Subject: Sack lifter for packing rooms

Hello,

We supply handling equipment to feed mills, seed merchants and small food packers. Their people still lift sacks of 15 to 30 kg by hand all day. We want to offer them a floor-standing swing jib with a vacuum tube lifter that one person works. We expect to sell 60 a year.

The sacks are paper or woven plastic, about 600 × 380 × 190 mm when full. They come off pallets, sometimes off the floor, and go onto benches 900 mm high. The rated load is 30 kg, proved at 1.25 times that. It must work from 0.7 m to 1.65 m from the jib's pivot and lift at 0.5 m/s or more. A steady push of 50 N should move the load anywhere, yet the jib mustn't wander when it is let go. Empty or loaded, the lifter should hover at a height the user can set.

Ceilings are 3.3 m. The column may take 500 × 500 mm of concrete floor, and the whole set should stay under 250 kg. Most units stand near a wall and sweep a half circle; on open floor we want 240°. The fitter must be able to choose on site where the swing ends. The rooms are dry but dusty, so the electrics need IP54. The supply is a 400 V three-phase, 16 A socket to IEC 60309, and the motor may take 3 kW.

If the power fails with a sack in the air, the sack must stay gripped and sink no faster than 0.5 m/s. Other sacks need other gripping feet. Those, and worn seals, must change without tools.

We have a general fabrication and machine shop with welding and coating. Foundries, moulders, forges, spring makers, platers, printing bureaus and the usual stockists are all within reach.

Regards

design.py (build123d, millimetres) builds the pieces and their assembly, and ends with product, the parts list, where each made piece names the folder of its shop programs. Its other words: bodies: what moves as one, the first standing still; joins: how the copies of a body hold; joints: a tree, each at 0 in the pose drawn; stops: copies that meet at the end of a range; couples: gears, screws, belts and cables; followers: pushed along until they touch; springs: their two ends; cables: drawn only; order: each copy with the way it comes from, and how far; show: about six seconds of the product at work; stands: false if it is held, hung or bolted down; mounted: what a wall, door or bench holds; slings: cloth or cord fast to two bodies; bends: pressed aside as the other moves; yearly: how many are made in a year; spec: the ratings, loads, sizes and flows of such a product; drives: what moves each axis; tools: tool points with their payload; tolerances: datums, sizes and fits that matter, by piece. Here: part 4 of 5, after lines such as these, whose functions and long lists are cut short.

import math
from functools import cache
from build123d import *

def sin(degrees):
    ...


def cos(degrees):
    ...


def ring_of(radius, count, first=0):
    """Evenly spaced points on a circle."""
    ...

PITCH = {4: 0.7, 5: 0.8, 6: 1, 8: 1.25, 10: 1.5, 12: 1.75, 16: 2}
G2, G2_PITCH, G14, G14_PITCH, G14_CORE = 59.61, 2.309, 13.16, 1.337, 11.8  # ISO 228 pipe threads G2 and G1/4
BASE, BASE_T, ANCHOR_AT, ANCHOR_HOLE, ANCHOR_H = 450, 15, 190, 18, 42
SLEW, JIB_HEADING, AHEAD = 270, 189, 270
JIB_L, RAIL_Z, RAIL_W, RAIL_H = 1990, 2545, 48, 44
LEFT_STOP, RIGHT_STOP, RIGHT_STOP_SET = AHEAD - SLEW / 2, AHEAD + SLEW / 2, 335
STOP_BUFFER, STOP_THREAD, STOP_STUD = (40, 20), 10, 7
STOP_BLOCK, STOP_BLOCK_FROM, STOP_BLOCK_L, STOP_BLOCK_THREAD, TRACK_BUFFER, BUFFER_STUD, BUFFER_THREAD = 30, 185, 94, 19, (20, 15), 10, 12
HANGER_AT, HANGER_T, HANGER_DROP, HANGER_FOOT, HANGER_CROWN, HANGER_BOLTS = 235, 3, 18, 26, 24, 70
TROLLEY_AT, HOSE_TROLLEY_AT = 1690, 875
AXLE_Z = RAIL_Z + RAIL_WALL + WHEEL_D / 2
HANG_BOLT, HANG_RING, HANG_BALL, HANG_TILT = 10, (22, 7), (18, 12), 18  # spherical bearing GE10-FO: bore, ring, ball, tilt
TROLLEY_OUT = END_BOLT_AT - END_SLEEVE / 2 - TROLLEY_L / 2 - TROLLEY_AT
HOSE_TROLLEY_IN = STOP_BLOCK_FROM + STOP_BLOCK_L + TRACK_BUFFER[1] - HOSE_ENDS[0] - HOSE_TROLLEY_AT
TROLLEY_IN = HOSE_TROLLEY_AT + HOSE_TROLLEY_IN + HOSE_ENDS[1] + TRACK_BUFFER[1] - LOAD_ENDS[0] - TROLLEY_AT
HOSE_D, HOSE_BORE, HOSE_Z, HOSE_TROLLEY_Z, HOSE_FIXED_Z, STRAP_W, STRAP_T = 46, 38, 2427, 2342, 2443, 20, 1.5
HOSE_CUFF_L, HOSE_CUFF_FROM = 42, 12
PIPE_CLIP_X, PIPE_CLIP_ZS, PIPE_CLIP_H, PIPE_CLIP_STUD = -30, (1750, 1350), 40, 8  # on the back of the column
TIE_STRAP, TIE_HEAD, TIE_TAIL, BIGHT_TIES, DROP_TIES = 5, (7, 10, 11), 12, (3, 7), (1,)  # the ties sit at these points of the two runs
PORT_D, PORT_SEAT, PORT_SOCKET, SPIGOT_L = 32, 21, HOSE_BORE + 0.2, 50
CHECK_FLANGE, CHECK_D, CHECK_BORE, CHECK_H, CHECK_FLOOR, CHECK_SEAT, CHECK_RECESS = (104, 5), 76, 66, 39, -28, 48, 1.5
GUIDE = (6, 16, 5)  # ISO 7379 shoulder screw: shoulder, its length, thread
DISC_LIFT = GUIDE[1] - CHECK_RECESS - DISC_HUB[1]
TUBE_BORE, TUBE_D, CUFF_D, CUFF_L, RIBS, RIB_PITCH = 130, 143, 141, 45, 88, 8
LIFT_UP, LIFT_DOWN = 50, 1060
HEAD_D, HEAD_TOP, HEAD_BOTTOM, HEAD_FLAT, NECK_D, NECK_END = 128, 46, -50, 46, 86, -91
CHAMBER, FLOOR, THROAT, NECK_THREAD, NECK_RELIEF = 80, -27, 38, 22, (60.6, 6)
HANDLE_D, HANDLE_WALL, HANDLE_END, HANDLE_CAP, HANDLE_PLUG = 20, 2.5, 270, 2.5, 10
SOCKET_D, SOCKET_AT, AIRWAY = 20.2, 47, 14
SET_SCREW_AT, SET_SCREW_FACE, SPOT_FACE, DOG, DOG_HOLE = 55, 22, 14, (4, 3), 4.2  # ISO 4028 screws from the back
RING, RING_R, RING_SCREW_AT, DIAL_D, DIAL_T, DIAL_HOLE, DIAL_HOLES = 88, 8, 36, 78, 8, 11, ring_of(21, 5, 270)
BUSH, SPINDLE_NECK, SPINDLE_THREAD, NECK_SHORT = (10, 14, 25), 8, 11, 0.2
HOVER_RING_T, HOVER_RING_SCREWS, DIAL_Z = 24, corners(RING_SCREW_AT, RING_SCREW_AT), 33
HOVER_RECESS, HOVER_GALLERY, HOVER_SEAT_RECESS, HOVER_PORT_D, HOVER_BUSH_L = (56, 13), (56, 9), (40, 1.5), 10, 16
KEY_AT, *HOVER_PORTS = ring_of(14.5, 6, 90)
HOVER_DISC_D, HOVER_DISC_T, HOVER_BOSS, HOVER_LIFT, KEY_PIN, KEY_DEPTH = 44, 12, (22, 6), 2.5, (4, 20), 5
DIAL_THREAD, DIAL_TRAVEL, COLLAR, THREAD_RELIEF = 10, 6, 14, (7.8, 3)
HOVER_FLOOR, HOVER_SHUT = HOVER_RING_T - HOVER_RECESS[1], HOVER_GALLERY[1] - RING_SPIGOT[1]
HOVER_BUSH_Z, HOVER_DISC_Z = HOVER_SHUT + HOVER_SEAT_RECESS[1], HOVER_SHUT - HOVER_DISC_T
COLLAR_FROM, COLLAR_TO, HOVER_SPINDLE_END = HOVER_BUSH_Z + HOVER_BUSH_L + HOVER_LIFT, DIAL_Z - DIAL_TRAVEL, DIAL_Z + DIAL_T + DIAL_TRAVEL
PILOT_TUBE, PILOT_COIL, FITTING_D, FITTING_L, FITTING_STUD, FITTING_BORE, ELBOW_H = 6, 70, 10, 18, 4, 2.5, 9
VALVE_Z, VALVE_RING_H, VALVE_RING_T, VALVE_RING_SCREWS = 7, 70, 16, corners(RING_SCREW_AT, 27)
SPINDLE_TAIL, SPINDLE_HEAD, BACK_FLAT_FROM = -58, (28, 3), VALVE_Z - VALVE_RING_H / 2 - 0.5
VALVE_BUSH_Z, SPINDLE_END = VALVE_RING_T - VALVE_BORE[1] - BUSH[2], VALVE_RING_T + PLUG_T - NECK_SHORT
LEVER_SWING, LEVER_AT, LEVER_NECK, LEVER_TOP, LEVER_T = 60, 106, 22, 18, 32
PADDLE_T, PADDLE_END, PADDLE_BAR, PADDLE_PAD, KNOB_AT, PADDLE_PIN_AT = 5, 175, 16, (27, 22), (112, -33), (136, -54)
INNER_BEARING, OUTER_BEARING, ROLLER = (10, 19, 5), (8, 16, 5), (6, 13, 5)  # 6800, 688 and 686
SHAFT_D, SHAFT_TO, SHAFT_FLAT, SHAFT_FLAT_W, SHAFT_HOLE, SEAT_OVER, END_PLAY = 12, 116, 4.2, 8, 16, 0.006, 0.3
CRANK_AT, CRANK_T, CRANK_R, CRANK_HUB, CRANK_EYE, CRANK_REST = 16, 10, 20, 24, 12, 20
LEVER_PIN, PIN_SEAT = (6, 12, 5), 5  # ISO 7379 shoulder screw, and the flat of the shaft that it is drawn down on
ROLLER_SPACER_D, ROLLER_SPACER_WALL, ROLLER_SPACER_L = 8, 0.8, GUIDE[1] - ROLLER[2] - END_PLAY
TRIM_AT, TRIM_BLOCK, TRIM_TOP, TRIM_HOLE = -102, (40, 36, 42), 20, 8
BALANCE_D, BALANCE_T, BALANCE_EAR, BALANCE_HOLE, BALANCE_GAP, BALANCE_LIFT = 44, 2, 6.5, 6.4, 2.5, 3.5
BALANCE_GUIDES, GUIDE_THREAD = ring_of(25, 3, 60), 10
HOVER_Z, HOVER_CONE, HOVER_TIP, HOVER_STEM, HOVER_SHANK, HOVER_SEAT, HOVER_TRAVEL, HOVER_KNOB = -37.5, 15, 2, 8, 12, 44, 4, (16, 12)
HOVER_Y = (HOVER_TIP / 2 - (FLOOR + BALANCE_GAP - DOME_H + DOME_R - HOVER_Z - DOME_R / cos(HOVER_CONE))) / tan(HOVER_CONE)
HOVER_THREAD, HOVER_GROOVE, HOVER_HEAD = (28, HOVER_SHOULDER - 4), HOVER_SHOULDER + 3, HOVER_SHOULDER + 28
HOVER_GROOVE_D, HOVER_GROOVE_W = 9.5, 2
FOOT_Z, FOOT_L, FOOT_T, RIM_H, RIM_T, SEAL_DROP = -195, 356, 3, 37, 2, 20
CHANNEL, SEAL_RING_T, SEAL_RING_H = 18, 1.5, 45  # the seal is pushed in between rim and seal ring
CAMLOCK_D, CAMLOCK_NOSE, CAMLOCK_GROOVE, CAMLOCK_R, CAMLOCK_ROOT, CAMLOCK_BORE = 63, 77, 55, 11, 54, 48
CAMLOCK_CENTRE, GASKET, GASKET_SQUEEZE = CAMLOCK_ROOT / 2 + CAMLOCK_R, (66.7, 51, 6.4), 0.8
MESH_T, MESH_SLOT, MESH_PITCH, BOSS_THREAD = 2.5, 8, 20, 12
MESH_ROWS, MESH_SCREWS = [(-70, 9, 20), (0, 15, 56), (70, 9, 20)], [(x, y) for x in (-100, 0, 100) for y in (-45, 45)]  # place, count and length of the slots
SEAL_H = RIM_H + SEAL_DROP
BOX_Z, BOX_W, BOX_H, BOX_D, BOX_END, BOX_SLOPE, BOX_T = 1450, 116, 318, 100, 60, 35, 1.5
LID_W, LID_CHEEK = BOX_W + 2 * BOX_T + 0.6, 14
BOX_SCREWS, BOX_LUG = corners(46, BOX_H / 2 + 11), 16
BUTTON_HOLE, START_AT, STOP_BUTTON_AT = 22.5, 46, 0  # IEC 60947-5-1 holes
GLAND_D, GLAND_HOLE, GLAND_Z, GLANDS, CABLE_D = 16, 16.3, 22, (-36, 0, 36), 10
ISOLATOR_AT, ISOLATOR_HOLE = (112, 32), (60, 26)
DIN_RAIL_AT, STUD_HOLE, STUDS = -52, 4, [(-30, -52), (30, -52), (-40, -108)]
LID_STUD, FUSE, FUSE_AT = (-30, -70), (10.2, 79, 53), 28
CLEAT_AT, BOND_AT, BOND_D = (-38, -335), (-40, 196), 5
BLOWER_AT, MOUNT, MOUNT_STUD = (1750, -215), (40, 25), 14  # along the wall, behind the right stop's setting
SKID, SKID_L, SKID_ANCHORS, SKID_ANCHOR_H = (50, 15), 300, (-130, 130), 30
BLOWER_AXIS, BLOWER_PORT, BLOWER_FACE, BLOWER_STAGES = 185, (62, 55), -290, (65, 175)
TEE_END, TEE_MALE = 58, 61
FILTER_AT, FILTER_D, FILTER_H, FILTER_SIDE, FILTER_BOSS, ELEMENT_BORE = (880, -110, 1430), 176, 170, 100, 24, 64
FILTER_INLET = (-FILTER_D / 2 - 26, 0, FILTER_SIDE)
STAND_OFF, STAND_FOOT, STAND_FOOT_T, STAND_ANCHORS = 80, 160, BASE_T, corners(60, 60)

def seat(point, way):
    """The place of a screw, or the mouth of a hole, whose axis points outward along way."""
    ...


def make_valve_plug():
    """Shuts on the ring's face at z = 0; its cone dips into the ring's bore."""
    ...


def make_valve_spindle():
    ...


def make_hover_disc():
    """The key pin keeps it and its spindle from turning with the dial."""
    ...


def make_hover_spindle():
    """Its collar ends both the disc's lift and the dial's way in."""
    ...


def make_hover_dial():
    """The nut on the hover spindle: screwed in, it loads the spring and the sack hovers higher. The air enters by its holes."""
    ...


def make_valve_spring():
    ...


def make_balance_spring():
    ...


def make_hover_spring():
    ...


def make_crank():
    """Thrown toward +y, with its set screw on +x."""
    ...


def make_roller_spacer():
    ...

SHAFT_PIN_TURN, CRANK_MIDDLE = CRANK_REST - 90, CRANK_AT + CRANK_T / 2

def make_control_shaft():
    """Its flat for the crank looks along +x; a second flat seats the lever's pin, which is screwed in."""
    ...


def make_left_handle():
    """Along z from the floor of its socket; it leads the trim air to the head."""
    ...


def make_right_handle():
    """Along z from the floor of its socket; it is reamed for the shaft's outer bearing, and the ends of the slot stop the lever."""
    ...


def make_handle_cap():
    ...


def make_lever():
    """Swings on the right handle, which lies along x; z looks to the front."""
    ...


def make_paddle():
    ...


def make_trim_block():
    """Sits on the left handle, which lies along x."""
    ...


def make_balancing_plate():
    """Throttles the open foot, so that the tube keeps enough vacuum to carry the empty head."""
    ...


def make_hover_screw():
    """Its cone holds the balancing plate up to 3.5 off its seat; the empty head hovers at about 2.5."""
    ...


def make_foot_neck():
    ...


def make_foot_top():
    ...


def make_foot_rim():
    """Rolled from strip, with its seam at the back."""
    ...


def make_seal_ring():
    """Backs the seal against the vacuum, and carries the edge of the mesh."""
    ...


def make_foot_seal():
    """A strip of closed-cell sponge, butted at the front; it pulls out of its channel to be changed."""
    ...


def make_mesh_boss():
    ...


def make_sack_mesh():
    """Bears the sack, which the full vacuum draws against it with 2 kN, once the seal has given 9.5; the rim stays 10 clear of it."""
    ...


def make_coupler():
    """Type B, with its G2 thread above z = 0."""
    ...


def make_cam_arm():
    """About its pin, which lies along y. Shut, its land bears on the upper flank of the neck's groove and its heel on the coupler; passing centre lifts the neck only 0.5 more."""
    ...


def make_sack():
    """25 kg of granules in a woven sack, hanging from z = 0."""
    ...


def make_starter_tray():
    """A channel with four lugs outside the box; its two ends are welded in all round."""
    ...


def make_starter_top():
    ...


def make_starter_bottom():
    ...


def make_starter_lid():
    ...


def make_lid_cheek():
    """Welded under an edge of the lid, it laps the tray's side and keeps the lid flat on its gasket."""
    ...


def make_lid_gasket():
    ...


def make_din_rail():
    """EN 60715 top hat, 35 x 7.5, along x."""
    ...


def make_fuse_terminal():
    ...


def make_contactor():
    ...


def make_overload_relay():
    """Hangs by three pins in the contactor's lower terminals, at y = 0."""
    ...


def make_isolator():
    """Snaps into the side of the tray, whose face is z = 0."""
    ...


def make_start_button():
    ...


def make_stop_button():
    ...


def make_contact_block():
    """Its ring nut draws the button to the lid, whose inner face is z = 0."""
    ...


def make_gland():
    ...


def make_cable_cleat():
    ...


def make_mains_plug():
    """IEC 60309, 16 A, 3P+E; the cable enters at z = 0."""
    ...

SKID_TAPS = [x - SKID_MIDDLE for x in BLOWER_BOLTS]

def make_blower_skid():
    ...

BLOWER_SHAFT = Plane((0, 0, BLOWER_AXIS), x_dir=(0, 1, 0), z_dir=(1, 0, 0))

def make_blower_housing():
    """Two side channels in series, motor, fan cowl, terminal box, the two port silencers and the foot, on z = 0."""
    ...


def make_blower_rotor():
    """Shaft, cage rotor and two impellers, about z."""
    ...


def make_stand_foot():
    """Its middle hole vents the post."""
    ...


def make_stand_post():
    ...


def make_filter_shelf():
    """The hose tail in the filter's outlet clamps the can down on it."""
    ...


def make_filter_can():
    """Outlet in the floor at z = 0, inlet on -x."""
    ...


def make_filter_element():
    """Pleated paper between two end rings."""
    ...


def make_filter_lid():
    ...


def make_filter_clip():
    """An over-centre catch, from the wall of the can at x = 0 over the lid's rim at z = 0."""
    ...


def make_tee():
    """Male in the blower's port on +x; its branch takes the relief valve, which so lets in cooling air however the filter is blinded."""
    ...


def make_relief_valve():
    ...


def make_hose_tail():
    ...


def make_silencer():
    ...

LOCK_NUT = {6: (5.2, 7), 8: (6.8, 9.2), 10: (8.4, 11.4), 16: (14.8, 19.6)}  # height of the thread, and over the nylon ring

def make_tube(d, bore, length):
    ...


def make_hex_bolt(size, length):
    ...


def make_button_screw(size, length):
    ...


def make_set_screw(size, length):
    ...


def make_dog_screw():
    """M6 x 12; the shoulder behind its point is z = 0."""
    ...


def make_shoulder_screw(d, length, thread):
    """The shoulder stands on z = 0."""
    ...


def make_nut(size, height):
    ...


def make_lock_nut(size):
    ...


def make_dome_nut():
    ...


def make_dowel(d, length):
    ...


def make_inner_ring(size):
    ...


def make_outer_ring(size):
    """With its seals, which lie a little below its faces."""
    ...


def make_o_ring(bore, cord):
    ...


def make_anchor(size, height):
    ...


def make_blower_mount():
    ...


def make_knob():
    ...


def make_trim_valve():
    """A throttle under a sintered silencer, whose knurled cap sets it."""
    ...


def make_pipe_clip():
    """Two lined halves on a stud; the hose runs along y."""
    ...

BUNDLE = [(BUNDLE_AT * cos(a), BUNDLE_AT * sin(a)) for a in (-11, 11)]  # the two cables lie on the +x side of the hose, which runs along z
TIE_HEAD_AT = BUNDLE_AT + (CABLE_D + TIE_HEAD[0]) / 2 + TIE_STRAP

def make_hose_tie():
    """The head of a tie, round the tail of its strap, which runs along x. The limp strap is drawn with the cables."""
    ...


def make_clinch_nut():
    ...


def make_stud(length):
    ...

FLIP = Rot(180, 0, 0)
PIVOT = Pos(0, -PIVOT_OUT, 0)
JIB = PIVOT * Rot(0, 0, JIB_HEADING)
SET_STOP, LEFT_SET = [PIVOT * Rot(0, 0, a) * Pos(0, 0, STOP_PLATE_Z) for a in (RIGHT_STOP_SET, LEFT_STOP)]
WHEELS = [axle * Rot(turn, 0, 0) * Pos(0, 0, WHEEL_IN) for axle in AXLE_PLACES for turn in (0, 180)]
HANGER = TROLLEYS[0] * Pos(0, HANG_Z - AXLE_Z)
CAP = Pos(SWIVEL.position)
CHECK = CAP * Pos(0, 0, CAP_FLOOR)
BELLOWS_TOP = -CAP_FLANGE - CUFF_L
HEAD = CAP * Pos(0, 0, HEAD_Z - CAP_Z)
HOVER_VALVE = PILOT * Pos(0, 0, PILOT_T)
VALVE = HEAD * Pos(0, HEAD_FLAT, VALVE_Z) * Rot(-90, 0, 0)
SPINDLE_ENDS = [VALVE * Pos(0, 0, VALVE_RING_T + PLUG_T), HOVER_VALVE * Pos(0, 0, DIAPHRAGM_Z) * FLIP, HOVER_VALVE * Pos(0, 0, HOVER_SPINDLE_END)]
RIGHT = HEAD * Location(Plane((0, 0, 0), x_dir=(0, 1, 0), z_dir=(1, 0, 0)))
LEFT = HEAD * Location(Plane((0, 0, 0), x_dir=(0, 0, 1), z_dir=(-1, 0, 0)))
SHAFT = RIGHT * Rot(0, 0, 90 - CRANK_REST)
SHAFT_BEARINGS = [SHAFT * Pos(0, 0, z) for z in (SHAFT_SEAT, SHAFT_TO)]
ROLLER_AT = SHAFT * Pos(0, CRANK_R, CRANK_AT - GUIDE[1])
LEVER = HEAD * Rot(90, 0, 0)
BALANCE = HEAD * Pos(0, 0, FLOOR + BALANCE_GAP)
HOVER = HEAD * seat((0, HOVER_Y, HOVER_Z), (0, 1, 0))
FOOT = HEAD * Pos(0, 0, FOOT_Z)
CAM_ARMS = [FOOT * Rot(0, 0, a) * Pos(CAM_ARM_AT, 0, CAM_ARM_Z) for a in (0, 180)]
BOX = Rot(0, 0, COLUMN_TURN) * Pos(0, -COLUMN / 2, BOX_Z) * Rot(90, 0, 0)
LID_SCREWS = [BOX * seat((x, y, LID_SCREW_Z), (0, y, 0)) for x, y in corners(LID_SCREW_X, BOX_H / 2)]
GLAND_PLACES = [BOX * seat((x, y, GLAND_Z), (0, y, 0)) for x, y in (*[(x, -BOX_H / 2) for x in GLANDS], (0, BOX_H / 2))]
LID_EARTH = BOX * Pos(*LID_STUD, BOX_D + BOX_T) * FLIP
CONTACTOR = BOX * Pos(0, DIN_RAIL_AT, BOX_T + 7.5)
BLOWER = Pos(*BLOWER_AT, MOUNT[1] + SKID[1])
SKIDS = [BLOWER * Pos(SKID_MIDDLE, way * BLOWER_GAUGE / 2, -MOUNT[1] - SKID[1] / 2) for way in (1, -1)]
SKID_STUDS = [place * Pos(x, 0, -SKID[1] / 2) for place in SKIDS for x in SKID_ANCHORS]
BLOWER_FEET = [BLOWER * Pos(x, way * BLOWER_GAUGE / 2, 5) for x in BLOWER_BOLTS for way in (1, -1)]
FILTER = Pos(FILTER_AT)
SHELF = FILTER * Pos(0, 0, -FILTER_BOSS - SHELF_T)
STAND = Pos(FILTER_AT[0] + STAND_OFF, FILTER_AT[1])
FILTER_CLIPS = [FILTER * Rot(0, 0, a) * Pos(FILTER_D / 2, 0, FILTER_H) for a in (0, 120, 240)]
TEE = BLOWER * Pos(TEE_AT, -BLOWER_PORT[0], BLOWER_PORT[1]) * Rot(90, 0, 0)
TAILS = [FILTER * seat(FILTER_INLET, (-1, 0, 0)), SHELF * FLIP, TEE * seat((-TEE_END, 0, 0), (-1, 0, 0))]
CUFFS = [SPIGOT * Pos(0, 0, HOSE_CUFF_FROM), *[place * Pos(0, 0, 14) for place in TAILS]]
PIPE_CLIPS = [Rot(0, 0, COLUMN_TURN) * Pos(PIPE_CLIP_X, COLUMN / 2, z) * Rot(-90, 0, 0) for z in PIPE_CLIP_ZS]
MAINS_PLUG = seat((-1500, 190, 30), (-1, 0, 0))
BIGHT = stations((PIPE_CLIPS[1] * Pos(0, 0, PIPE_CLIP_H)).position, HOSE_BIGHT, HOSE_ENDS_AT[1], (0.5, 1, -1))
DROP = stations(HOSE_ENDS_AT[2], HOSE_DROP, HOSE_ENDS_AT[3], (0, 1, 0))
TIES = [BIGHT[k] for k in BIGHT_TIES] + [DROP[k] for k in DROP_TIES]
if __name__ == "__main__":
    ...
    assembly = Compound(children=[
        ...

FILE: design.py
        VALVE * Pos(0, 0, VALVE_BUSH_Z) * make_tube(BUSH[1], BUSH[0], BUSH[2]),  # Spindle bush-1
        HOVER_VALVE * Pos(0, 0, HOVER_BUSH_Z) * make_tube(BUSH[1], BUSH[0], HOVER_BUSH_L),  # Hover bush-1
        VALVE * make_valve_spindle(),  # Valve spindle-1
        VALVE * Pos(0, 0, SPINDLE_TAIL + SPINDLE_HEAD[1]) * make_valve_spring(),  # Valve spring-1
        VALVE * Pos(0, 0, VALVE_RING_T) * make_valve_plug(),  # Valve plug-1
        HOVER_VALVE * Pos(*KEY_AT, HOVER_SHUT - KEY_DEPTH + 0.5) * make_dowel(*KEY_PIN),  # Key pin-1
        HOVER_VALVE * make_hover_spindle(),  # Hover spindle-1
        HOVER_VALVE * Pos(0, 0, HOVER_DISC_Z) * make_hover_disc(),  # Hover disc-1
        HOVER_VALVE * Pos(0, 0, HOVER_FLOOR) * make_hover_spring(),  # Hover spring-1
        HOVER_VALVE * Pos(0, 0, DIAL_Z) * make_hover_dial(),  # Hover dial-1
        *[place * make_tube(15, 5.3, 1.2) for place in SPINDLE_ENDS],  # Spindle washer
        *[place * Pos(0, 0, 1.2) * make_button_screw(5, 10) for place in SPINDLE_ENDS],  # Spindle screw with thread lock
        LEFT * Pos(0, 0, SOCKET_AT) * make_left_handle(),  # Left handle-1
        RIGHT * Pos(0, 0, SOCKET_AT) * Rot(0, 0, -LEVER_SWING / 2) * make_right_handle(),  # Right handle-1
        *[side * Pos(0, 0, HANDLE_END) * make_handle_cap() for side in (LEFT, RIGHT)],  # Handle cap
        *[HEAD * seat((x, HANDLE_D / 2, 0), (0, 1, 0)) * make_dog_screw() for x in (-SET_SCREW_AT, SET_SCREW_AT)],  # Handle screw with thread lock
        HEAD * Pos(TRIM_AT, 0, 0) * make_trim_block(),  # Trim block-1
        HEAD * Pos(TRIM_AT, 0, -HANDLE_D / 2 - 10) * FLIP * make_set_screw(6, 10),  # Set screw-1
        HEAD * Pos(TRIM_AT, 0, TRIM_TOP) * make_trim_valve(),  # Trim valve-1
        SHAFT * make_control_shaft(),  # Control shaft-1
        SHAFT_BEARINGS[0] * make_inner_ring(INNER_BEARING),  # Head bearing inner ring-1
        SHAFT_BEARINGS[0] * make_outer_ring(INNER_BEARING),  # Head bearing outer ring-1
        SHAFT_BEARINGS[1] * make_inner_ring(OUTER_BEARING),  # Handle bearing inner ring-1
        SHAFT_BEARINGS[1] * make_outer_ring(OUTER_BEARING),  # Handle bearing outer ring-1
        SHAFT * Pos(0, 0, CRANK_AT) * make_crank(),  # Crank-1
        SHAFT * seat((SHAFT_FLAT + 8, 0, CRANK_MIDDLE), (1, 0, 0)) * make_set_screw(5, 8),  # Crank screw with thread lock-1
        ROLLER_AT * make_inner_ring(ROLLER),  # Roller inner ring-1
        ROLLER_AT * make_outer_ring(ROLLER),  # Roller outer ring-1
        ROLLER_AT * Pos(0, 0, GUIDE[1] - ROLLER_SPACER_L) * make_roller_spacer(),  # Roller spacer-1
        ROLLER_AT * Pos(0, 0, GUIDE[1]) * FLIP * make_shoulder_screw(*GUIDE),  # Roller screw with thread lock-1
        LEVER * make_lever(),  # Lever-1
        LEVER * Pos(LEVER_AT, 0, -PIN_SEAT) * FLIP * make_shoulder_screw(*LEVER_PIN),  # Lever pin-1
        LEVER * Pos(0, 0, LEVER_T / 2) * make_paddle(),  # Paddle-1
        LEVER * Pos(*PADDLE_PIN_AT, LEVER_T / 2 + PADDLE_T - 0.5 - KEY_PIN[1]) * make_dowel(*KEY_PIN),  # Paddle pin-1
        LEVER * Pos(*KNOB_AT, LEVER_T / 2 + PADDLE_T) * make_knob(),  # Paddle knob-1
        BALANCE * make_balancing_plate(),  # Balancing plate-1
        BALANCE * Pos(0, 0, BALANCE_T) * make_button_screw(5, 8),  # Plate screw with thread lock-1
        BALANCE * FLIP * make_dome_nut(),  # Dome nut-1
        *[BALANCE * Pos(x, y, BALANCE_T) * make_balance_spring() for x, y in BALANCE_GUIDES],  # Balance spring
        *[HEAD * Pos(x, y, FLOOR) * make_shoulder_screw(*GUIDE) for x, y in BALANCE_GUIDES],  # Guide screw with thread lock
        HOVER * make_hover_screw(),  # Hover screw-1
        HOVER * Pos(0, 0, HOVER_GROOVE + HOVER_GROOVE_W / 2) * make_o_ring(HOVER_GROOVE_D, 1.5),  # Hover O-ring-1
        HEAD * Pos(0, 0, NECK_END) * make_coupler(),  # Coupler-1
        FOOT * Pos(0, 0, CAMLOCK_NOSE - GASKET_SQUEEZE) * make_tube(*GASKET),  # Coupler gasket-1
        *[place * make_cam_arm() for place in CAM_ARMS],  # Cam arm
        *[place * seat((0, -12, 0), (0, 1, 0)) * make_dowel(6, 24) for place in CAM_ARMS],  # Cam arm pin
        FOOT * make_foot_neck(),  # Foot neck-1
        FOOT * Pos(0, 0, -FOOT_T) * make_foot_top(),  # Foot top-1
        FOOT * Pos(0, 0, -FOOT_T - RIM_H) * make_foot_rim(),  # Foot rim-1
        FOOT * Pos(0, 0, -FOOT_T - SEAL_RING_H) * make_seal_ring(),  # Seal ring-1
        FOOT * Pos(0, 0, -FOOT_T - SEAL_H) * make_foot_seal(),  # Foot seal-1
        *[FOOT * Pos(x, y, -FOOT_T - SEAL_RING_H) * make_mesh_boss() for x, y in MESH_SCREWS],  # Mesh boss
        FOOT * Pos(0, 0, -FOOT_T - SEAL_RING_H - MESH_T) * make_sack_mesh(),  # Sack mesh-1
        *[FOOT * Pos(x, y, -FOOT_T - SEAL_RING_H - MESH_T) * FLIP * make_button_screw(5, 10) for x, y in MESH_SCREWS],  # Mesh screw with thread lock
        FOOT * Pos(0, 0, -FOOT_T - SEAL_H) * make_sack(),  # Sack-1
        BOX * make_starter_tray(),  # Starter tray-1
        BOX * Pos(0, BOX_H / 2) * Rot(90, 0, 0) * make_starter_top(),  # Starter top-1
        BOX * Pos(0, BOX_T - BOX_H / 2) * Rot(90, 0, 0) * make_starter_bottom(),  # Starter bottom-1
        *[BOX * Pos(x, y, BOX_T) * make_button_screw(6, 10) for x, y in BOX_SCREWS],  # Starter screw
        BOX * make_starter_lid(),  # Starter lid-1
        *[BOX * Location(Plane.YZ.offset(x)) * make_lid_cheek() for x in (LID_W / 2 - BOX_T, -LID_W / 2)],  # Lid cheek
        BOX * make_lid_gasket(),  # Lid gasket-1
        *[place * Pos(0, 0, -BOX_T) * FLIP * make_clinch_nut() for place in LID_SCREWS],  # Clinch nut
        *[place * Pos(0, 0, BOX_T) * make_button_screw(4, 8) for place in LID_SCREWS],  # Lid screw
        *[BOX * Pos(x, y) * make_stud(8) for x, y in STUDS[:2]],  # Rail stud
        BOX * Pos(*STUDS[2]) * make_stud(12),  # Earth stud-1
        LID_EARTH * make_stud(12),  # Earth stud-2
        *[BOX * Pos(x, y, BOX_T + 1) * make_nut(4, 3.2) for x, y in STUDS[:2]],  # Rail nut
        BOX * Pos(*STUDS[2], BOX_T) * make_nut(4, 3.2),  # Earth nut-1
        LID_EARTH * Pos(0, 0, BOX_T) * make_nut(4, 3.2),  # Earth nut-2
        BOX * Pos(0, DIN_RAIL_AT, BOX_T) * make_din_rail(),  # DIN rail-1
        CONTACTOR * make_contactor(),  # Contactor-1
        CONTACTOR * Pos(0, -29, 0) * make_overload_relay(),  # Overload relay-1
        *[CONTACTOR * Pos(x, 0) * make_fuse_terminal() for x in (FUSE_AT, -FUSE_AT)],  # Control fuse
        BOX * Location(Plane((BOX_W / 2, *ISOLATOR_AT), x_dir=(0, 1, 0), z_dir=(1, 0, 0))) * make_isolator(),  # Isolator-1
        BOX * Pos(0, START_AT, BOX_D + BOX_T) * make_start_button(),  # Start button-1
        BOX * Pos(0, START_AT, BOX_D) * make_contact_block(),  # Start contact-1
        BOX * Pos(0, STOP_BUTTON_AT, BOX_D + BOX_T) * make_tube(44, BUTTON_HOLE, 1),  # Stop legend disc-1
        BOX * Pos(0, STOP_BUTTON_AT, BOX_D + BOX_T + 1) * make_stop_button(),  # Stop button-1
        BOX * Pos(0, STOP_BUTTON_AT, BOX_D) * make_contact_block(),  # Stop contact-1
        *[place * make_gland() for place in GLAND_PLACES],  # Cable gland
        *[place * Pos(0, 0, -BOX_T) * FLIP * make_nut(GLAND_D, 8) for place in GLAND_PLACES],  # Gland nut
        BOX * Pos(*CLEAT_AT) * make_cable_cleat(),  # Cable cleat-1
        BOX * Pos(*CLEAT_AT, 16) * make_button_screw(6, 25),  # Cleat screw-1
        BOX * Pos(*BOND_AT) * make_button_screw(6, 10),  # Earth screw-1
        MAINS_PLUG * make_mains_plug(),  # Mains plug-1
        *[place * make_blower_skid() for place in SKIDS],  # Blower skid
        *[place * make_anchor(10, SKID_ANCHOR_H) for place in SKID_STUDS],  # Skid anchor
        *[place * Pos(0, 0, SKID[1]) * make_lock_nut(10) for place in SKID_STUDS],  # Skid nut
        STAND * make_stand_foot(),  # Stand foot-1
        STAND * Pos(0, 0, STAND_FOOT_T) * make_stand_post(),  # Stand post-1
        SHELF * make_filter_shelf(),  # Filter shelf-1
        *[STAND * Pos(x, y) * make_anchor(10, SKID_ANCHOR_H) for x, y in STAND_ANCHORS],  # Skid anchor
        *[STAND * Pos(x, y, STAND_FOOT_T) * make_lock_nut(10) for x, y in STAND_ANCHORS],  # Skid nut
        *[place * Pos(x, 0, SKID[1] / 2) * make_blower_mount() for place in SKIDS for x in SKID_TAPS],  # Blower mount
        BLOWER * make_blower_housing(),  # Blower housing-1
        BLOWER * Location(BLOWER_SHAFT) * make_blower_rotor(),  # Blower rotor-1
        *[place * make_hex_bolt(8, 14) for place in BLOWER_FEET],  # Blower bolt with thread lock
        BLOWER * seat((BLOWER_FACE, *BLOWER_PORT), (-1, 0, 0)) * make_silencer(),  # Silencer-1
        FILTER * make_filter_can(),  # Filter can-1
        FILTER * Pos(0, 0, 1.5) * make_filter_element(),  # Filter element-1
        FILTER * Pos(0, 0, FILTER_H) * make_filter_lid(),  # Filter lid-1
        *[place * make_filter_clip() for place in FILTER_CLIPS],  # Filter clip
        TEE * make_tee(),  # Tee-1
        TEE * Pos(0, 0, TEE_END) * make_relief_valve(),  # Relief valve-1
        *[place * make_hose_tail() for place in TAILS],  # Hose tail
        *[place * make_pipe_clip() for place in PIPE_CLIPS],  # Pipe clip
        *[place * Pos(TIE_HEAD_AT, 0) * make_hose_tie() for place in TIES],  # Hose tie
    ])


# What the pieces are
STEEL, TUBE_STEEL, STAINLESS, ALUMINIUM, ACETAL = "mild steel S235", "structural steel S355", "stainless steel 304", "aluminium 6061-T6", "acetal (POM)"
BLACK, BLUE, ZINC, BRIGHT = "#17181b paint", "#0d2585 paint", "zinc steel", "stainless steel"
BLACK_PLASTIC, GREY_PLASTIC, BLACK_RUBBER, BRIGHT_BLUE = "#1b1c1f plastic", "#a9adb3 plastic", "black rubber", "#1558d6 paint"
BLACK_ANODISED, BLUE_ANODISED = "#17181b anodised", "#1558d6 anodised"


def made(material, finish, *names):
    return {name: {"folder": name.lower().replace(" ", "_").replace("-", "_"), "material": material, "finish": finish} for name in names}


def bought(what, material=None, finish=None, **more):
    return {"bought": what, **({"material": material, "finish": finish or material} if material else {}), **more}


def thread(male, d, pitch, start, end):
    return {"male": male, "d": d, "pitch": pitch, "from": list(start), "to": list(end)}


def stem(d, pitch, length, male=True):
    """A thread from a piece's origin down its axis."""
    return [thread(male, d, pitch, (0, 0, 0), (0, 0, -length))]


def pipe(male, start, end):
    return thread(male, G2, G2_PITCH, start, end)


def copies(name, *numbers):
    return [f"{name}-{k}" for k in (numbers if len(numbers) > 1 else range(1, numbers[0] + 1))]


def one(*names):
    return [f"{name}-1" for name in names]


def at(place, x=0, y=0, z=0):
    return list((place * Pos(x, y, z)).position)


def way(place, x=0, y=0, z=1):
    return list((Vector(at(place, x, y, z)) - place.position).normalized())


LIFT_TUBE = "vacuum lift tube, 130 bore, 1.85 m extended over its cuffs: bellows actuator of neoprene fabric on a wire helix, with bonded cuffs"
BLOWER_UNIT = "two-stage side-channel blower, motor 3 kW 400 V 6.5 A 2900 rpm with thermal switch, 140 m3/h, 480 mbar"
FILTER_UNIT = "vacuum filter housing G2: can, lid with gasket and three over-centre catches"
START_UNIT = "push button 22, IP65, green, with ring nut and contact block, 1 NO, 6 A 400 V"
STOP_UNIT = "emergency stop button 22, IP65, latching, with ring nut and contact block, 1 NC, 6 A 400 V"
# Every pipe thread is made up with anaerobic sealant, which also locks it; the trim block and the left handle are bedded in the same.
PIECES = {
    **made(STEEL, BLACK, "Base plate", "Gusset", "Cap plate", "Lower bracket", "Blower skid", "Stop plate", "Brake arm", "Stand foot", "Filter shelf"),
    **made(TUBE_STEEL, BLACK, "Column", "Stand post"),
    **made(TUBE_STEEL, BLUE, "Upright", "Top chord", "Diagonal", "Post", "End plate", "Upper bearing block"),
    **made(STEEL, ZINC, "Pin washer", "Band saddle", "End spacer", "Strap hanger", "Load trolley plate", "Stack spacer", "Stop bracket", "Stop packer", "Stop jaw", "Left stop jaw"),
    **made(STEEL, BRIGHT_BLUE, "Hose trolley plate"),
    **made("steel C45", ZINC, "Pivot pin"),
    **made("steel C45", "blackened steel", "Brake drum"),
    **made("steel DC01", BLACK, "Starter tray", "Starter top", "Starter bottom", "Starter lid", "Lid cheek"),
    **made("stainless spring steel 301", BRIGHT, "Brake band"),
    **made(STAINLESS, BRIGHT, "Swivel body", "Hose spigot", "Left handle", "Right handle", "Roller spacer", "Balancing plate", "Valve spring", "Hover spring", "Balance spring",
           "Foot neck", "Foot top", "Foot rim", "Seal ring", "Sack mesh"),
    **made("stainless steel 303", BRIGHT, "Axle", "Hanger spacer", "Valve spindle", "Hover spindle", "Handle cap", "Hover screw"),
    **made(ALUMINIUM, BLACK_ANODISED, "Tube cap", "Head body", "Tube adaptor", "Valve ring", "Hover ring", "Trim block"),
    **made(ALUMINIUM, BLUE_ANODISED, "Hover dial", "Paddle"),
    **made(ALUMINIUM, "aluminium", "Stop block", "Non-return seat"),
    **made(ACETAL, BLACK_PLASTIC, "Valve plug", "Hover disc", "Lever", "Non-return disc", "Guide pad"),
    **made("PA6", "white plastic", "Wheel"),
    **made("brass C360", "brass", "Control shaft", "Crank"),
    **made("foam", "#f0961e plastic", "Foot seal"),
    **made(ALUMINIUM, BLACK_ANODISED, "Pilot body"),
    **made("rubber NBR", BLACK_RUBBER, "Diaphragm"),
    **made(STAINLESS, BRIGHT, "Diaphragm clamp"),
    "Anchor stud": bought("resin anchor stud M16 x 165", STEEL, ZINC, threads=[thread(True, 16, 2, (0, 0, ANCHOR_H), (0, 0, 0))]),
    "Anchor washer": bought("ISO7089 M16"),
    "Anchor nut": bought("ISO7040 M16"),
    "Pin bolt with thread lock": bought("ISO4017 M16x40"),
    **dict.fromkeys(("Slew bearing inner ring", "Slew bearing outer ring"), bought("sealed ball bearing with self-aligning ring BE25, 25 x 62 x 17", "bearing steel 100Cr6", "steel")),
    "Slew buffer": bought("rubber buffer 40 x 20, 70 Shore A, stud M10 cut to 7, set with thread lock", "rubber NR", BLACK_RUBBER, threads=stem(STOP_THREAD, PITCH[STOP_THREAD], STOP_STUD)),
    "Bracket bolt": bought("ISO4017 M10x50"),  # class 10.9, drawn to 60 N m in the stops; the two in the stack to 40, with thread lock
    "Stack bolt": bought("ISO4017 M10x75"),  # drawn to 40 N m
    "Bracket nut": bought("nylon-insert lock nut ISO 7040 M10, class 10", "bolt steel 23MnB4", ZINC, threads=[thread(False, 10, PITCH[10], (0, 0, 0), (0, 0, LOCK_NUT[10][0]))]),
    "Drum screw": bought("ISO4762 M6x50"),
    "Block screw": bought("ISO4762 M6x25"),

    "Brake lining": bought("woven brake lining 20 x 3", "felt", "#4a3b2c plastic"),
    "Tension rod": bought("ROD M10x80"),
    "Saddle nut": bought("ISO4032 M10"),
    "Band nut": bought("ISO4032 M10"),
    "Brake rubber": bought("hollow rubber spring, 22 across, bore 10.5, free length 22", "rubber NR", BLACK_RUBBER),
    "Tension washer": bought("heavy washer DIN 7349, 10.5 x 25 x 4", STEEL, ZINC),
    "Tension nut": bought("ISO7040 M10"),
    "Rail": bought("enclosed steel track 48 x 44 x 3, cut to 1945 and cross-drilled", STEEL, BLUE),
    "Tip cap": bought("end cap for track 48 x 44", "LDPE", "#101a45 plastic"),
    "End bolt": bought("ISO7380 M8x60", finish=ZINC),
    "End nut": bought("ISO7040 M8"),
    "End buffer": bought("rubber sleeve 20 x 12 x 40", "rubber NR", BLACK_RUBBER),
    "Track buffer": bought("rubber buffer 20 x 15, stud M6 x 10, set with thread lock", "rubber NR", BLACK_RUBBER, threads=stem(6, 1, BUFFER_STUD)),
    "Hanger washer": bought("ISO7089 M8"),
    "Hanger bolt with thread lock": bought("ISO4017 M8x20"),
    "Root strap": bought("cam buckle strap, webbing 20 x 550", "fabric", BLACK_RUBBER),
    "Trolley strap": bought("cam buckle strap, webbing 20 x 500", "fabric", BLACK_RUBBER),
    **dict.fromkeys(("Wheel bearing inner ring", "Wheel bearing outer ring"), bought("BEARING 608")),
    "Wheel clip": bought("circlip DIN 471, 8 x 0.8", "spring steel", "blackened steel", flexible=True),
    "Shackle": bought("long webbing shackle 5 x 24 x 70", "stainless steel 316", BRIGHT),
    "Shackle bolt": bought("ISO4017 M6x45"),
    "Shackle nut": bought("ISO7040 M6"),
    **dict.fromkeys(("Hanger ring", "Hanger ball"), bought("spherical plain bearing GE10-FO, 10 x 22 x 12", "bearing steel 100Cr6", "steel")),
    "Hanger clip": bought("spiral retaining ring for a bore of 22, 0.46 thick", "spring steel", "blackened steel", flexible=True),
    "Swivel bolt": bought("ISO4017 M10x55"),
    "Swivel nut": bought("ISO7040 M10"),
    "Hose cuff": bought("hose cuff, 38 bore, moulded on the hose's end", "TPE", "#d9dadf plastic"),
    "Hose clip": bought("bolted hose clip 44-47", STAINLESS, BRIGHT),
    **dict.fromkeys(("Swivel bearing inner ring", "Swivel bearing outer ring"), bought("ball bearing 6910-2RS, 50 x 72 x 12", "bearing steel 100Cr6", "steel")),
    "Swivel circlip": bought("circlip DIN 471, 50 x 2", "spring steel", "blackened steel", flexible=True),
    "Swivel seal": bought("rotary lip seal 55 x 68 x 8", "rubber NBR", BLACK_RUBBER),
    "Seat screw": bought("ISO4762 M5x16"),
    **dict.fromkeys(("Guide screw with thread lock", "Roller screw with thread lock"), bought("shoulder screw ISO 7379, 6 x 16, M5", STAINLESS, BRIGHT, threads=stem(5, 0.8, 8))),
    "Lift tube": bought(LIFT_TUBE, "fabric", BLACK_RUBBER, grams=2100),
    **dict.fromkeys(("Upper cuff", "Lower cuff"), bought(LIFT_TUBE, "rubber CR", BLACK_RUBBER)),
    "Tube clamp": bought("bolted hose clip 135-143, band 28", STAINLESS, BRIGHT),
    "Adaptor O-ring": bought("ORING 76x2"),
    "Bonded washer": bought("bonded sealing washer M5, 5.7 x 9 x 1, with a nitrile lip", STAINLESS, BRIGHT),
    "Adaptor screw": bought("ISO4762 M5x20"),
    "Valve ring O-ring": bought("ORING 60x2"),
    "Valve ring screw": bought("ISO7380 M6x25", finish=BRIGHT),
    "Hover ring screw": bought("ISO7380 M6x50", finish=BRIGHT),
    "Spindle bush": bought("oil-filled sintered bronze bush 10 x 14 x 25", "sintered bronze", "bronze"),
    "Hover bush": bought("oil-filled sintered bronze bush 10 x 14 x 16", "sintered bronze", "bronze"),
    "Pilot connector": bought("push-in connector M5 for tube 6, with sealing ring", "brass C360", BRIGHT, threads=stem(5, PITCH[5], FITTING_STUD)),
    "Pilot elbow": bought("push-in swivel elbow M5 for tube 6, with sealing ring", "brass C360", BRIGHT, threads=stem(5, PITCH[5], FITTING_STUD)),
    "Key pin": bought("ISO2338 4x20"),
    "Spindle washer": bought("large washer ISO 7093, 5.3 x 15 x 1.2", STAINLESS, BRIGHT),
    "Spindle screw with thread lock": bought("ISO7380 M5x10", finish=BRIGHT),
    "Handle screw with thread lock": bought("dog-point set screw ISO 4028, M6 x 12", STAINLESS, BRIGHT, threads=[thread(True, 6, 1, (0, 0, 12 - DOG[1]), (0, 0, 0))]),
    "Set screw": bought("ISO4026 M6x10"),
    "Trim valve": bought("adjustable air throttle with sintered silencer, G1/4", ACETAL, "#4b4d50 plastic", threads=stem(G14, G14_PITCH, 8)),
    **dict.fromkeys(("Head bearing inner ring", "Head bearing outer ring"), bought("BEARING 6800")),  # 2RS: its lips also seal the shaft
    **dict.fromkeys(("Handle bearing inner ring", "Handle bearing outer ring"), bought("BEARING 688")),
    **dict.fromkeys(("Roller inner ring", "Roller outer ring"), bought("BEARING 686")),
    "Crank screw with thread lock": bought("ISO4026 M5x8"),
    "Lever pin": bought("shoulder screw ISO 7379, 6 x 12, M5, set with thread lock", STAINLESS, BRIGHT, threads=stem(5, 0.8, 8)),
    "Paddle pin": bought("grooved pin ISO 8741, 4 x 20", STAINLESS, BRIGHT),
    "Paddle knob": bought("star knob 26, stud M6 x 18", "PA6-GF30", "#d2392f plastic", threads=stem(6, 1, 18)),
    "Plate screw with thread lock": bought("ISO7380 M5x8"),
    "Dome nut": bought("DIN1587 M5"),
    "Hover O-ring": bought("ORING 9.5x1.5"),
    "Coupler": bought("cam-and-groove coupler DN50 type B, G2", "stainless steel 316", BRIGHT, grams=750, threads=[pipe(True, (0, 0, 0), (0, 0, 20))]),
    "Coupler gasket": bought("cam-and-groove gasket DN50", "rubber NBR", BLACK_RUBBER),
    "Cam arm": bought("cam arm DN50, over-centre clip", "stainless steel 316", BRIGHT),
    "Cam arm pin": bought("ISO2338 6x24"),
    "Mesh boss": bought("weld boss 12 x 45, M5", STAINLESS, BRIGHT, threads=[thread(False, 5, 0.8, (0, 0, 0), (0, 0, BOSS_THREAD))]),
    "Mesh screw with thread lock": bought("ISO7380 M5x10"),
    "Sack": bought("sack of granules, 25 kg", "PP", "#f4f1ec plastic", prop=True, grams=25000),
    "Starter screw": bought("ISO7380 M6x10"),
    "Lid gasket": bought("self-adhesive closed-cell EPDM sponge strip 10 x 3", "foam", BLACK_RUBBER),
    "Clinch nut": bought("CLINCH M4"),
    "Lid screw": bought("ISO7380 M4x8"),
    "Rail stud": bought("STUD M4x8"),
    "Earth stud": bought("STUD M4x12", finish=BLACK),  # only its flush head is coated, with the sheet; the thread stays bare
    **dict.fromkeys(("Rail nut", "Earth nut"), bought("ISO4032 M4")),
    "DIN rail": bought("DIN rail 35 x 7.5 x 76", "galvanised steel DX51D", ZINC),
    "Contactor": bought("contactor, 3 poles and 1 NO, 9 A AC-3, coil 400 V", "PA6 V0", GREY_PLASTIC, grams=180),
    "Overload relay": bought("thermal overload relay 5.5-8 A 400 V", "PA6 V0", "#50545a plastic", grams=145),
    "Control fuse": bought("fuse terminal for DIN rail, with fuse link 2 A 500 V", "PA6 V0", BLACK_PLASTIC, grams=35),
    "Isolator": bought("isolator switch, 3 poles, 16 A 400 V, IP65 with boot and panel seal", "PA6 V0", GREY_PLASTIC, grams=80),
    "Start button": bought(START_UNIT, "PA6 V0", "#2fae8f plastic", threads=stem(22, 1, 12)),
    "Start contact": bought(START_UNIT, "PA6 V0", GREY_PLASTIC, threads=stem(22, 1, 13, False)),
    "Stop legend disc": bought("emergency stop legend disc 44", "PC", "#f2d818 plastic"),
    "Stop button": bought(STOP_UNIT, "PA6 V0", "#d2392f plastic", threads=stem(22, 1, 13)),
    "Stop contact": bought(STOP_UNIT, "PA6 V0", GREY_PLASTIC, threads=stem(22, 1, 13, False)),
    "Cable gland": bought("GLAND M16", finish=BLACK_PLASTIC),
    "Gland nut": bought("ISO4035 M16x1.5"),
    "Cable cleat": bought("twin cable cleat 10", "PA6", BLACK_PLASTIC),
    "Cleat screw": bought("ISO7380 M6x25"),
    "Earth screw": bought("ISO7380 M6x10"),
    "Mains plug": bought("mains plug IEC 60309, 3P+E, 16 A 400 V", "PA6 V0", "#c0281e plastic", grams=160),
    "Skid anchor": bought("resin anchor stud M10 x 110", STEEL, ZINC, threads=[thread(True, 10, PITCH[10], (0, 0, SKID_ANCHOR_H), (0, 0, 0))]),
    "Skid nut": bought("ISO7040 M10"),
    "Blower mount": bought("rubber mount 40 x 25 with steel ends, M8 stud cut to 14 and M8 socket", "rubber NR", BLACK_RUBBER,
                           threads=[*stem(8, PITCH[8], MOUNT_STUD), thread(False, 8, PITCH[8], (0, 0, MOUNT[1]), (0, 0, MOUNT[1] - 10))]),
    "Blower housing": bought(BLOWER_UNIT, "aluminium A380", "#b4b7bb paint", grams=30000,
                             threads=[pipe(False, (BLOWER_FACE, y, BLOWER_PORT[1]), (BLOWER_FACE + 24, y, BLOWER_PORT[1])) for y in (-BLOWER_PORT[0], BLOWER_PORT[0])]),
    "Blower rotor": bought(BLOWER_UNIT, "aluminium A380", "aluminium", grams=10000),
    "Blower bolt with thread lock": bought("ISO4017 M8x14"),
    "Silencer": bought("blower silencer G2", STAINLESS, BRIGHT, grams=900, threads=stem(G2, G2_PITCH, 20)),
    "Filter can": bought(FILTER_UNIT, "steel DC01", BLACK,
                         threads=[pipe(False, (0, 0, -FILTER_BOSS), (0, 0, 0)), pipe(False, FILTER_INLET, (FILTER_INLET[0] + 24, 0, FILTER_SIDE))]),
    "Filter element": bought("pleated paper filter element 128 x 64 x 168", "card", "#e9dfc0 plastic", grams=300),
    "Filter lid": bought(FILTER_UNIT, "steel DC01", BLACK),
    "Filter clip": bought(FILTER_UNIT, STAINLESS, BRIGHT),
    "Tee": bought("pipe tee G2, one male end", "ductile iron", ZINC,
                  threads=[pipe(True, (TEE_MALE, 0, 0), (TEE_MALE + 20, 0, 0)), pipe(False, (-TEE_END, 0, 0), (24 - TEE_END, 0, 0)), pipe(False, (0, 0, TEE_END), (0, 0, TEE_END - 24))]),
    "Relief valve": bought("vacuum relief valve G2 with inlet strainer, set to 440 mbar", ALUMINIUM, "aluminium", grams=500, threads=stem(G2, G2_PITCH, 20)),
    "Hose tail": bought("hose tail G2 x 38", ALUMINIUM, "aluminium", threads=stem(G2, G2_PITCH, 20)),
    "Pipe clip": bought("rubber-lined pipe clip 44-48 with M6 stud", STEEL, BLACK, threads=stem(6, 1, PIPE_CLIP_STUD)),
    "Hose tie": bought("cable tie 8 x 250", "PA6", BLACK_PLASTIC),
}
PIECES["Hover spindle"]["threads"] = [thread(True, DIAL_THREAD, PITCH[DIAL_THREAD], (0, 0, HOVER_SPINDLE_END), (0, 0, COLLAR_TO + THREAD_RELIEF[1]))]
PIECES["Hover dial"]["threads"] = [thread(False, DIAL_THREAD, PITCH[DIAL_THREAD], (0, 0, 0), (0, 0, DIAL_T))]
PIECES["Hover screw"]["threads"] = [thread(True, 10, PITCH[10], (0, 0, HOVER_THREAD[0]), (0, 0, HOVER_THREAD[1]))]
PIECES["Head body"]["threads"] = [thread(False, 10, PITCH[10], (0, HOVER_SEAT, HOVER_Z), (0, THROAT / 2, HOVER_Z))]

# What moves as one; the sack, which only the vacuum holds, and the cam arms, which swing open to change the foot, count with the head
WHEEL_NUMBERS = range(1, len(WHEELS) + 1)
TROLLEY_OF = {k: "trolley" if k <= len(WHEELS) / 2 else "hose trolley" for k in WHEEL_NUMBERS}


def running_gear(body):
    wheels = [k for k in WHEEL_NUMBERS if TROLLEY_OF[k] == body]
    pair = [k // 2 for k in wheels[1::2]]
    return [*copies("Axle", *pair), *copies("Guide pad", *pair), *copies("Wheel bearing inner ring", *wheels), *copies("Wheel clip", *wheels)]


BODIES = {
    "frame": one("Base plate", "Column"),
    "right stop": [*one("Stop bracket", "Slew buffer", "Stop packer", "Stop jaw"), *copies("Bracket bolt", 2), *copies("Bracket nut", 2)],
    "left stop": ["Stop bracket-2", "Slew buffer-2", "Stop packer-2", "Left stop jaw-1", *copies("Bracket bolt", 3, 4), *copies("Bracket nut", 3, 4)],
    "jib": [*one("Upright", "Upper bearing block", "Rail", "Top chord", "Diagonal", "Post", "Brake drum", "Tip cap", "End bolt", "End nut", "End spacer", "End buffer",
                 "Stop block", "Strap hanger", "Root strap"), *copies("End plate", 2), *copies("Slew bearing outer ring", 2), *copies("Drum screw", 4), *copies("Block screw", 4),
            *copies("Hanger washer", 2), *copies("Hanger bolt with thread lock", 2)],
    "trolley": [*one("Load trolley plate", "Hanger ring", "Hanger clip"), *running_gear("trolley")],
    "swivel body": [*one("Swivel body", "Hose spigot", "Hanger ball", "Swivel bolt", "Swivel nut", "Hose cuff", "Hose clip", "Swivel bearing inner ring",
                         "Swivel circlip"), *copies("Hanger spacer", 2)],
    "hose trolley": [*one("Hose trolley plate", "Shackle", "Shackle bolt", "Shackle nut", "Trolley strap"), *copies("Track buffer", 2), *running_gear("hose trolley")],
    **{f"wheel {k}": [f"Wheel-{k}", f"Wheel bearing outer ring-{k}"] for k in WHEEL_NUMBERS},
    "tube top": [*one("Tube cap", "Swivel bearing outer ring", "Swivel seal", "Non-return seat", "Guide screw with thread lock", "Pilot connector", "Upper cuff", "Lift tube", "Tube clamp"),
                 *copies("Seat screw", 4)],
    "non-return disc": one("Non-return disc"),
    "head": [*one("Head body", "Lower cuff", "Tube adaptor", "Adaptor O-ring", "Valve ring", "Hover ring", "Key pin", "Hover spring", "Left handle",
                  "Right handle", "Trim block", "Trim valve", "Head bearing outer ring", "Handle bearing outer ring", "Coupler", "Coupler gasket", "Foot neck", "Foot top",
                  "Foot rim", "Seal ring", "Foot seal", "Sack mesh", "Sack", "Spindle bush", "Hover bush", "Pilot body", "Pilot elbow", "Diaphragm", "Diaphragm clamp"),
             "Tube clamp-2", *copies("Adaptor screw", 4), *copies("Valve ring screw", 4),
             *copies("Hover ring screw", 4), *copies("Valve ring O-ring", 3), *copies("Handle cap", 2),
             "Set screw-1", *copies("Handle screw with thread lock", 2), *copies("Bonded washer", 4), *copies("Balance spring", 3),
             *copies("Guide screw with thread lock", 2, 3, 4), *copies("Cam arm", 2), *copies("Cam arm pin", 2),
             *copies("Mesh boss", len(MESH_SCREWS)), *copies("Mesh screw with thread lock", len(MESH_SCREWS))],
    "lever": one("Lever", "Lever pin", "Paddle", "Paddle pin", "Paddle knob", "Control shaft", "Head bearing inner ring", "Handle bearing inner ring", "Crank",
                 "Crank screw with thread lock", "Roller inner ring", "Roller spacer", "Roller screw with thread lock"),
    "roller": one("Roller outer ring"),
    "plug": one("Valve spindle", "Valve plug", "Valve spring", "Spindle washer", "Spindle screw with thread lock"),
    "hover valve": [*one("Hover spindle", "Hover disc"), *copies("Spindle washer", 2, 3), *copies("Spindle screw with thread lock", 2, 3)],
    "dial": one("Hover dial"),
    "balancing plate": one("Balancing plate", "Plate screw with thread lock", "Dome nut"),
    "hover screw": one("Hover screw", "Hover O-ring"),
    "blower rotor": one("Blower rotor"),
}


def joined(how, first, *others):
    return [[first, other, how] for other in others]


JOINS = [
    # MIG fillet welds
    *joined("weld", "Column-1", "Base plate-1", "Cap plate-1", "Lower bracket-1", *copies("Gusset", 4)),
    *joined("weld", "Base plate-1", *copies("Gusset", 4)),
    *joined("weld", "Upright-1", *copies("End plate", 2), *one("Rail", "Top chord", "Diagonal")),
    *joined("weld", "Rail-1", *one("End plate", "Top chord", "Diagonal", "Post")),
    ["End plate-2", "Top chord-1", "weld"],
    ["Post-1", "Top chord-1", "weld"],
    *joined("weld", "Stand post-1", *one("Stand foot", "Filter shelf")),
    # TIG welds
    ["Swivel body-1", "Hose spigot-1", "weld"],
    *joined("weld", "Foot top-1", "Foot neck-1", "Foot rim-1", "Seal ring-1", *copies("Mesh boss", len(MESH_SCREWS))),
    *joined("weld", "Starter tray-1", *one("Starter top", "Starter bottom")),
    *joined("weld", "Starter lid-1", *copies("Lid cheek", 2)),  # in stitches, side and side about; the gasket seals inside them
    ["Brake drum-1", "Slew bearing outer ring-1", "press"],
    *[[f"Pivot pin-{k}", f"Slew bearing inner ring-{k}", "press"] for k in (1, 2)],
    ["Brake band-1", "Brake lining-1", "glue"],
    ["Rail-1", "Tip cap-1", "press"],
    ["End spacer-1", "End buffer-1", "press"],
    # each strap is a loop, closed by its own cam buckle rather than by a knot
    ["Root strap-1", "Strap hanger-1", "tie"],
    ["Trolley strap-1", "Shackle-1", "tie"],
    *joined("press", "Load trolley plate-1", "Hanger ring-1", *copies("Axle", 1, 2), *copies("Guide pad", 1, 2)),
    ["Load trolley plate-1", "Hanger clip-1", "snap"],
    *joined("press", "Hose trolley plate-1", *copies("Axle", 3, 4), *copies("Guide pad", 3, 4)),
    *[[f"Wheel-{k}", f"Wheel bearing outer ring-{k}", "snap"] for k in WHEEL_NUMBERS],
    *[[f"Axle-{(k + 1) // 2}", f"Wheel clip-{k}", "snap"] for k in WHEEL_NUMBERS],
    ["Swivel body-1", "Swivel circlip-1", "snap"],
    ["Hose spigot-1", "Hose cuff-1", "press"],
    *[[f"Hose tail-{k}", f"Hose cuff-{k + 1}", "press"] for k in range(1, len(TAILS) + 1)],
    *[[f"Hose clip-{k}", f"Hose cuff-{k}", "clamp"] for k in range(1, len(CUFFS) + 1)],
    *joined("press", "Tube cap-1", "Swivel bearing outer ring-1", "Swivel seal-1", "Upper cuff-1"),
    ["Tube adaptor-1", "Lower cuff-1", "press"],
    *joined("glue", "Lift tube-1", "Upper cuff-1", "Lower cuff-1"),  # vulcanised on by the tube's maker
    ["Tube clamp-1", "Upper cuff-1", "clamp"],
    ["Tube clamp-2", "Lower cuff-1", "clamp"],
    ["Valve ring-1", "Spindle bush-1", "press"],
    *joined("press", "Hover ring-1", "Hover bush-1", "Key pin-1"),
    ["Left handle-1", "Handle cap-1", "glue"],
    ["Right handle-1", "Handle cap-2", "glue"],
    *joined("press", "Lever-1", "Lever pin-1", "Paddle pin-1"),
    *joined("press", "Control shaft-1", *one("Head bearing inner ring", "Handle bearing inner ring")),
    *joined("press", "Coupler-1", *copies("Cam arm pin", 2)),
    *joined("clamp", "Foot neck-1", *copies("Cam arm", 2)),
    *joined("press", "Foot seal-1", *one("Foot rim", "Seal ring")),
    *joined("press", "Starter tray-1", *copies("Rail stud", 2), "Earth stud-1"),
    *joined("press", "Starter top-1", *copies("Clinch nut", 1, 2)),
    *joined("press", "Starter bottom-1", *copies("Clinch nut", 3, 4)),
    ["Starter lid-1", "Earth stud-2", "press"],
    ["Starter lid-1", "Lid gasket-1", "glue"],
    ["Starter tray-1", "Isolator-1", "snap"],
    *joined("snap", "DIN rail-1", "Contactor-1", *copies("Control fuse", 2)),
    ["Contactor-1", "Overload relay-1", "press"],  # the terminal screws clamp its pins
    ["Filter can-1", "Filter element-1", "press"],
]


def joint(name, kind, on, moves, place, travel=None, **more):
    """A joint along or about the z axis of a place."""
    return {"name": name, "type": kind, "on": on, "moves": moves, "at": at(place), "axis": way(place), **({"range": travel} if travel else {}), **more}


ALONG_RAIL = JIB * Pos(0, 0, AXLE_Z) * Rot(0, 90, 0)
PLY = TUBE_BORE - 12
HOVER_IN, HOVER_OUT = (360 * travel / PITCH[10] for travel in (-HOVER_TRAVEL, HOVER_SEAT + 1 - HOVER_Y - HOVER_THREAD[0]))
PLUG_LIFT = ROLLER[1] / 2 - CRANK_R * cos(CRANK_REST + LEVER_SWING) - HEAD_FLAT - SPINDLE_TAIL
STOP_SETTING = RIGHT_STOP - RIGHT_STOP_SET
DIAL_TURNS = 360 * DIAL_TRAVEL / PITCH[DIAL_THREAD]
JOINTS = [
    joint("slew", "hinge", "frame", "jib", PIVOT * Pos(0, 0, RAIL_Z), [LEFT_STOP - JIB_HEADING, RIGHT_STOP - JIB_HEADING], after={"right stop": STOP_SETTING},
          holds_by=one("Brake lining", "Brake drum")),
    joint("right stop", "hinge", "frame", "right stop", SET_STOP, [0, STOP_SETTING], holds_by=one("Stop jaw", "Stop plate")),
    joint("left stop", "hinge", "frame", "left stop", LEFT_SET, [0, STOP_SETTING], after={"slew": 60}, holds_by=one("Left stop jaw", "Stop plate")),
    joint("trolley", "slide", "jib", "trolley", ALONG_RAIL * Pos(0, 0, TROLLEY_AT), [TROLLEY_IN, TROLLEY_OUT]),
    joint("hanger", "ball", "trolley", "swivel body", HANGER, dict.fromkeys(("tilt", "lean", "turn"), [-HANG_TILT, HANG_TILT]), holds_by="load"),
    joint("swivel", "hinge", "swivel body", "tube top", CAP),
    joint("lift", "cord", "tube top", "head", CAP * Pos(0, 0, BELLOWS_TOP - PLY / 2) * FLIP, [-LIFT_UP, LIFT_DOWN]),
    joint("hose trolley", "slide", "jib", "hose trolley", ALONG_RAIL * Pos(0, 0, HOSE_TROLLEY_AT), [HOSE_TROLLEY_IN, TROLLEY_OUT * HOSE_TROLLEY_IN / TROLLEY_IN]),
    *[joint(f"wheel {k}", "hinge", TROLLEY_OF[k], f"wheel {k}", WHEELS[k - 1]) for k in WHEEL_NUMBERS],
    joint("non-return disc", "slide", "tube top", "non-return disc", CHECK * Pos(0, 0, CHECK_FLOOR), [0, DISC_LIFT], holds_by="load"),
    joint("lever", "hinge", "head", "lever", RIGHT * Pos(0, 0, LEVER_AT) * FLIP, [0, LEVER_SWING], holds_by="hand"),
    joint("roller", "hinge", "lever", "roller", ROLLER_AT),
    joint("plug", "slide", "head", "plug", VALVE, [0, PLUG_LIFT]),
    joint("hover valve", "slide", "head", "hover valve", HOVER_VALVE * FLIP, [0, HOVER_LIFT], holds_by="load"),
    joint("dial", "screw", "hover valve", "dial", HOVER_VALVE * Pos(0, 0, DIAL_Z), [-DIAL_TURNS, DIAL_TURNS], pitch=PITCH[DIAL_THREAD], holds_by=one("Hover spring", "Hover dial")),
    joint("hover screw", "screw", "head", "hover screw", HOVER, [HOVER_IN, HOVER_OUT], pitch=PITCH[10], comes_out=True, holds_by=one("Hover O-ring", "Head body")),
    joint("balancing plate", "slide", "head", "balancing plate", BALANCE, [-BALANCE_GAP, BALANCE_LIFT], holds_by="load"),
    joint("blower", "hinge", "frame", "blower rotor", BLOWER * Location(BLOWER_SHAFT)),
]


def run(d, finish, *points):
    """A cable through (body, point, direction); where the direction is left out, it follows the neighbouring points."""
    spots = [Vector(p[1]) for p in points]
    ways = [p[2] if len(p) > 2 else list((spots[min(k + 1, len(spots) - 1)] - spots[max(k - 1, 0)]).normalized()) for k, p in enumerate(points)]
    return {"d": d, "finish": finish, "through": [[p[0], list(p[1]), w] for p, w in zip(points, ways)]}


def on(body, place, *points):
    """Points of a cable in a group's own coordinates, each (x, y, z) or (x, y, z, direction)."""
    return [(body, at(place, *p[:3]), *[way(place, *w) for w in p[3:]]) for p in points]


def along(places, x=0, y=0):
    """Points of a run of hose, or of a cable that lies along it."""
    return [point for place in places for point in on("frame", place, (x, y, 0, Z))]


def tie_strap(place):
    """From the head of a tie once round the hose and the cables, and out through the head."""
    (x, y), reach = BUNDLE[1], (CABLE_D + TIE_STRAP) / 2
    half = [(x + reach * cos(45), y + reach * sin(45)), *[ring_of((HOSE_D + TIE_STRAP) / 2, 8)[k] for k in (1, 2, 3)]]
    loop = [*half, (-(HOSE_D + TIE_STRAP) / 2, 0), *[(u, -v) for u, v in half[::-1]]]
    return run(TIE_STRAP, BLACK_PLASTIC, *on("frame", place, (TIE_HEAD_AT - TIE_HEAD[0] / 2, TIE_STRAP / 2, 0), *[(u, v, 0) for u, v in loop],
                                             (TIE_HEAD_AT, 0, 0, X), (TIE_HEAD_AT + TIE_TAIL, 0, 0, X)))


def wire(colour, *points):
    return run(2.6, f"{colour} plastic", *on("frame", BOX, *points))


def pilot_coil(top):
    """Three turns of the pilot tube, going down; it enters and leaves them upright."""
    turns = [(x, y, top - 20 * k) for k, (x, y) in enumerate(3 * ring_of(PILOT_COIL / 2, 4, 90))]
    return [(*turns[0], BACK_Z), *turns[1:-1], (*turns[-1], BACK_Z)]


WORLD = Pos()
X, Y, Z, BACK_X, BACK_Y, BACK_Z = (1, 0, 0), (0, 1, 0), (0, 0, 1), (-1, 0, 0), (0, -1, 0), (0, 0, -1)
CUFF_END = TROLLEY_AT - PORT_SEAT - HOSE_CUFF_FROM - HOSE_CUFF_L
FIRST_LOOP = run(HOSE_D, "clear",
                 *on("swivel body", JIB, (CUFF_END, 0, HOSE_Z, BACK_X)), *on("trolley", JIB, (1495, -15, 2392), (1365, -70, 2245)),
                 *on("hose trolley", JIB, (1270, -95, 2050), (1205, 0, 1965, (-0.6, 1, 0)), (1135, 90, 2030), (1010, 65, 2225), (HOSE_TROLLEY_AT, 0, HOSE_TROLLEY_Z, BACK_X)))
HOSE = run(HOSE_D, "clear",
           *on("hose trolley", JIB, (HOSE_TROLLEY_AT, 0, HOSE_TROLLEY_Z, BACK_X), (715, -65, 2262)),
           *on("jib", JIB, (612, -105, 2100), (580, 0, 2005, (-0.2, 1, 0)), (555, 110, 2095), (485, 75, 2295), (380, 25, 2395), (HANGER_AT, 0, HOSE_FIXED_Z, BACK_X),
               (60, 0, 2405)),
           *on("frame", WORLD, (88, -110, 2250), (128, 0, 2120), (108, 88, 1960)), *[point for place in PIPE_CLIPS for point in on("frame", place, (0, 0, PIPE_CLIP_H, Y))],
           *along(BIGHT), *on("frame", CUFFS[1], (0, 0, HOSE_CUFF_L, BACK_Z)))
BLOWER_HOSE = run(HOSE_D, "clear", *on("frame", CUFFS[2], (0, 0, HOSE_CUFF_L, Z)), *along(DROP), *on("frame", CUFFS[3], (0, 0, HOSE_CUFF_L, BACK_Z)))
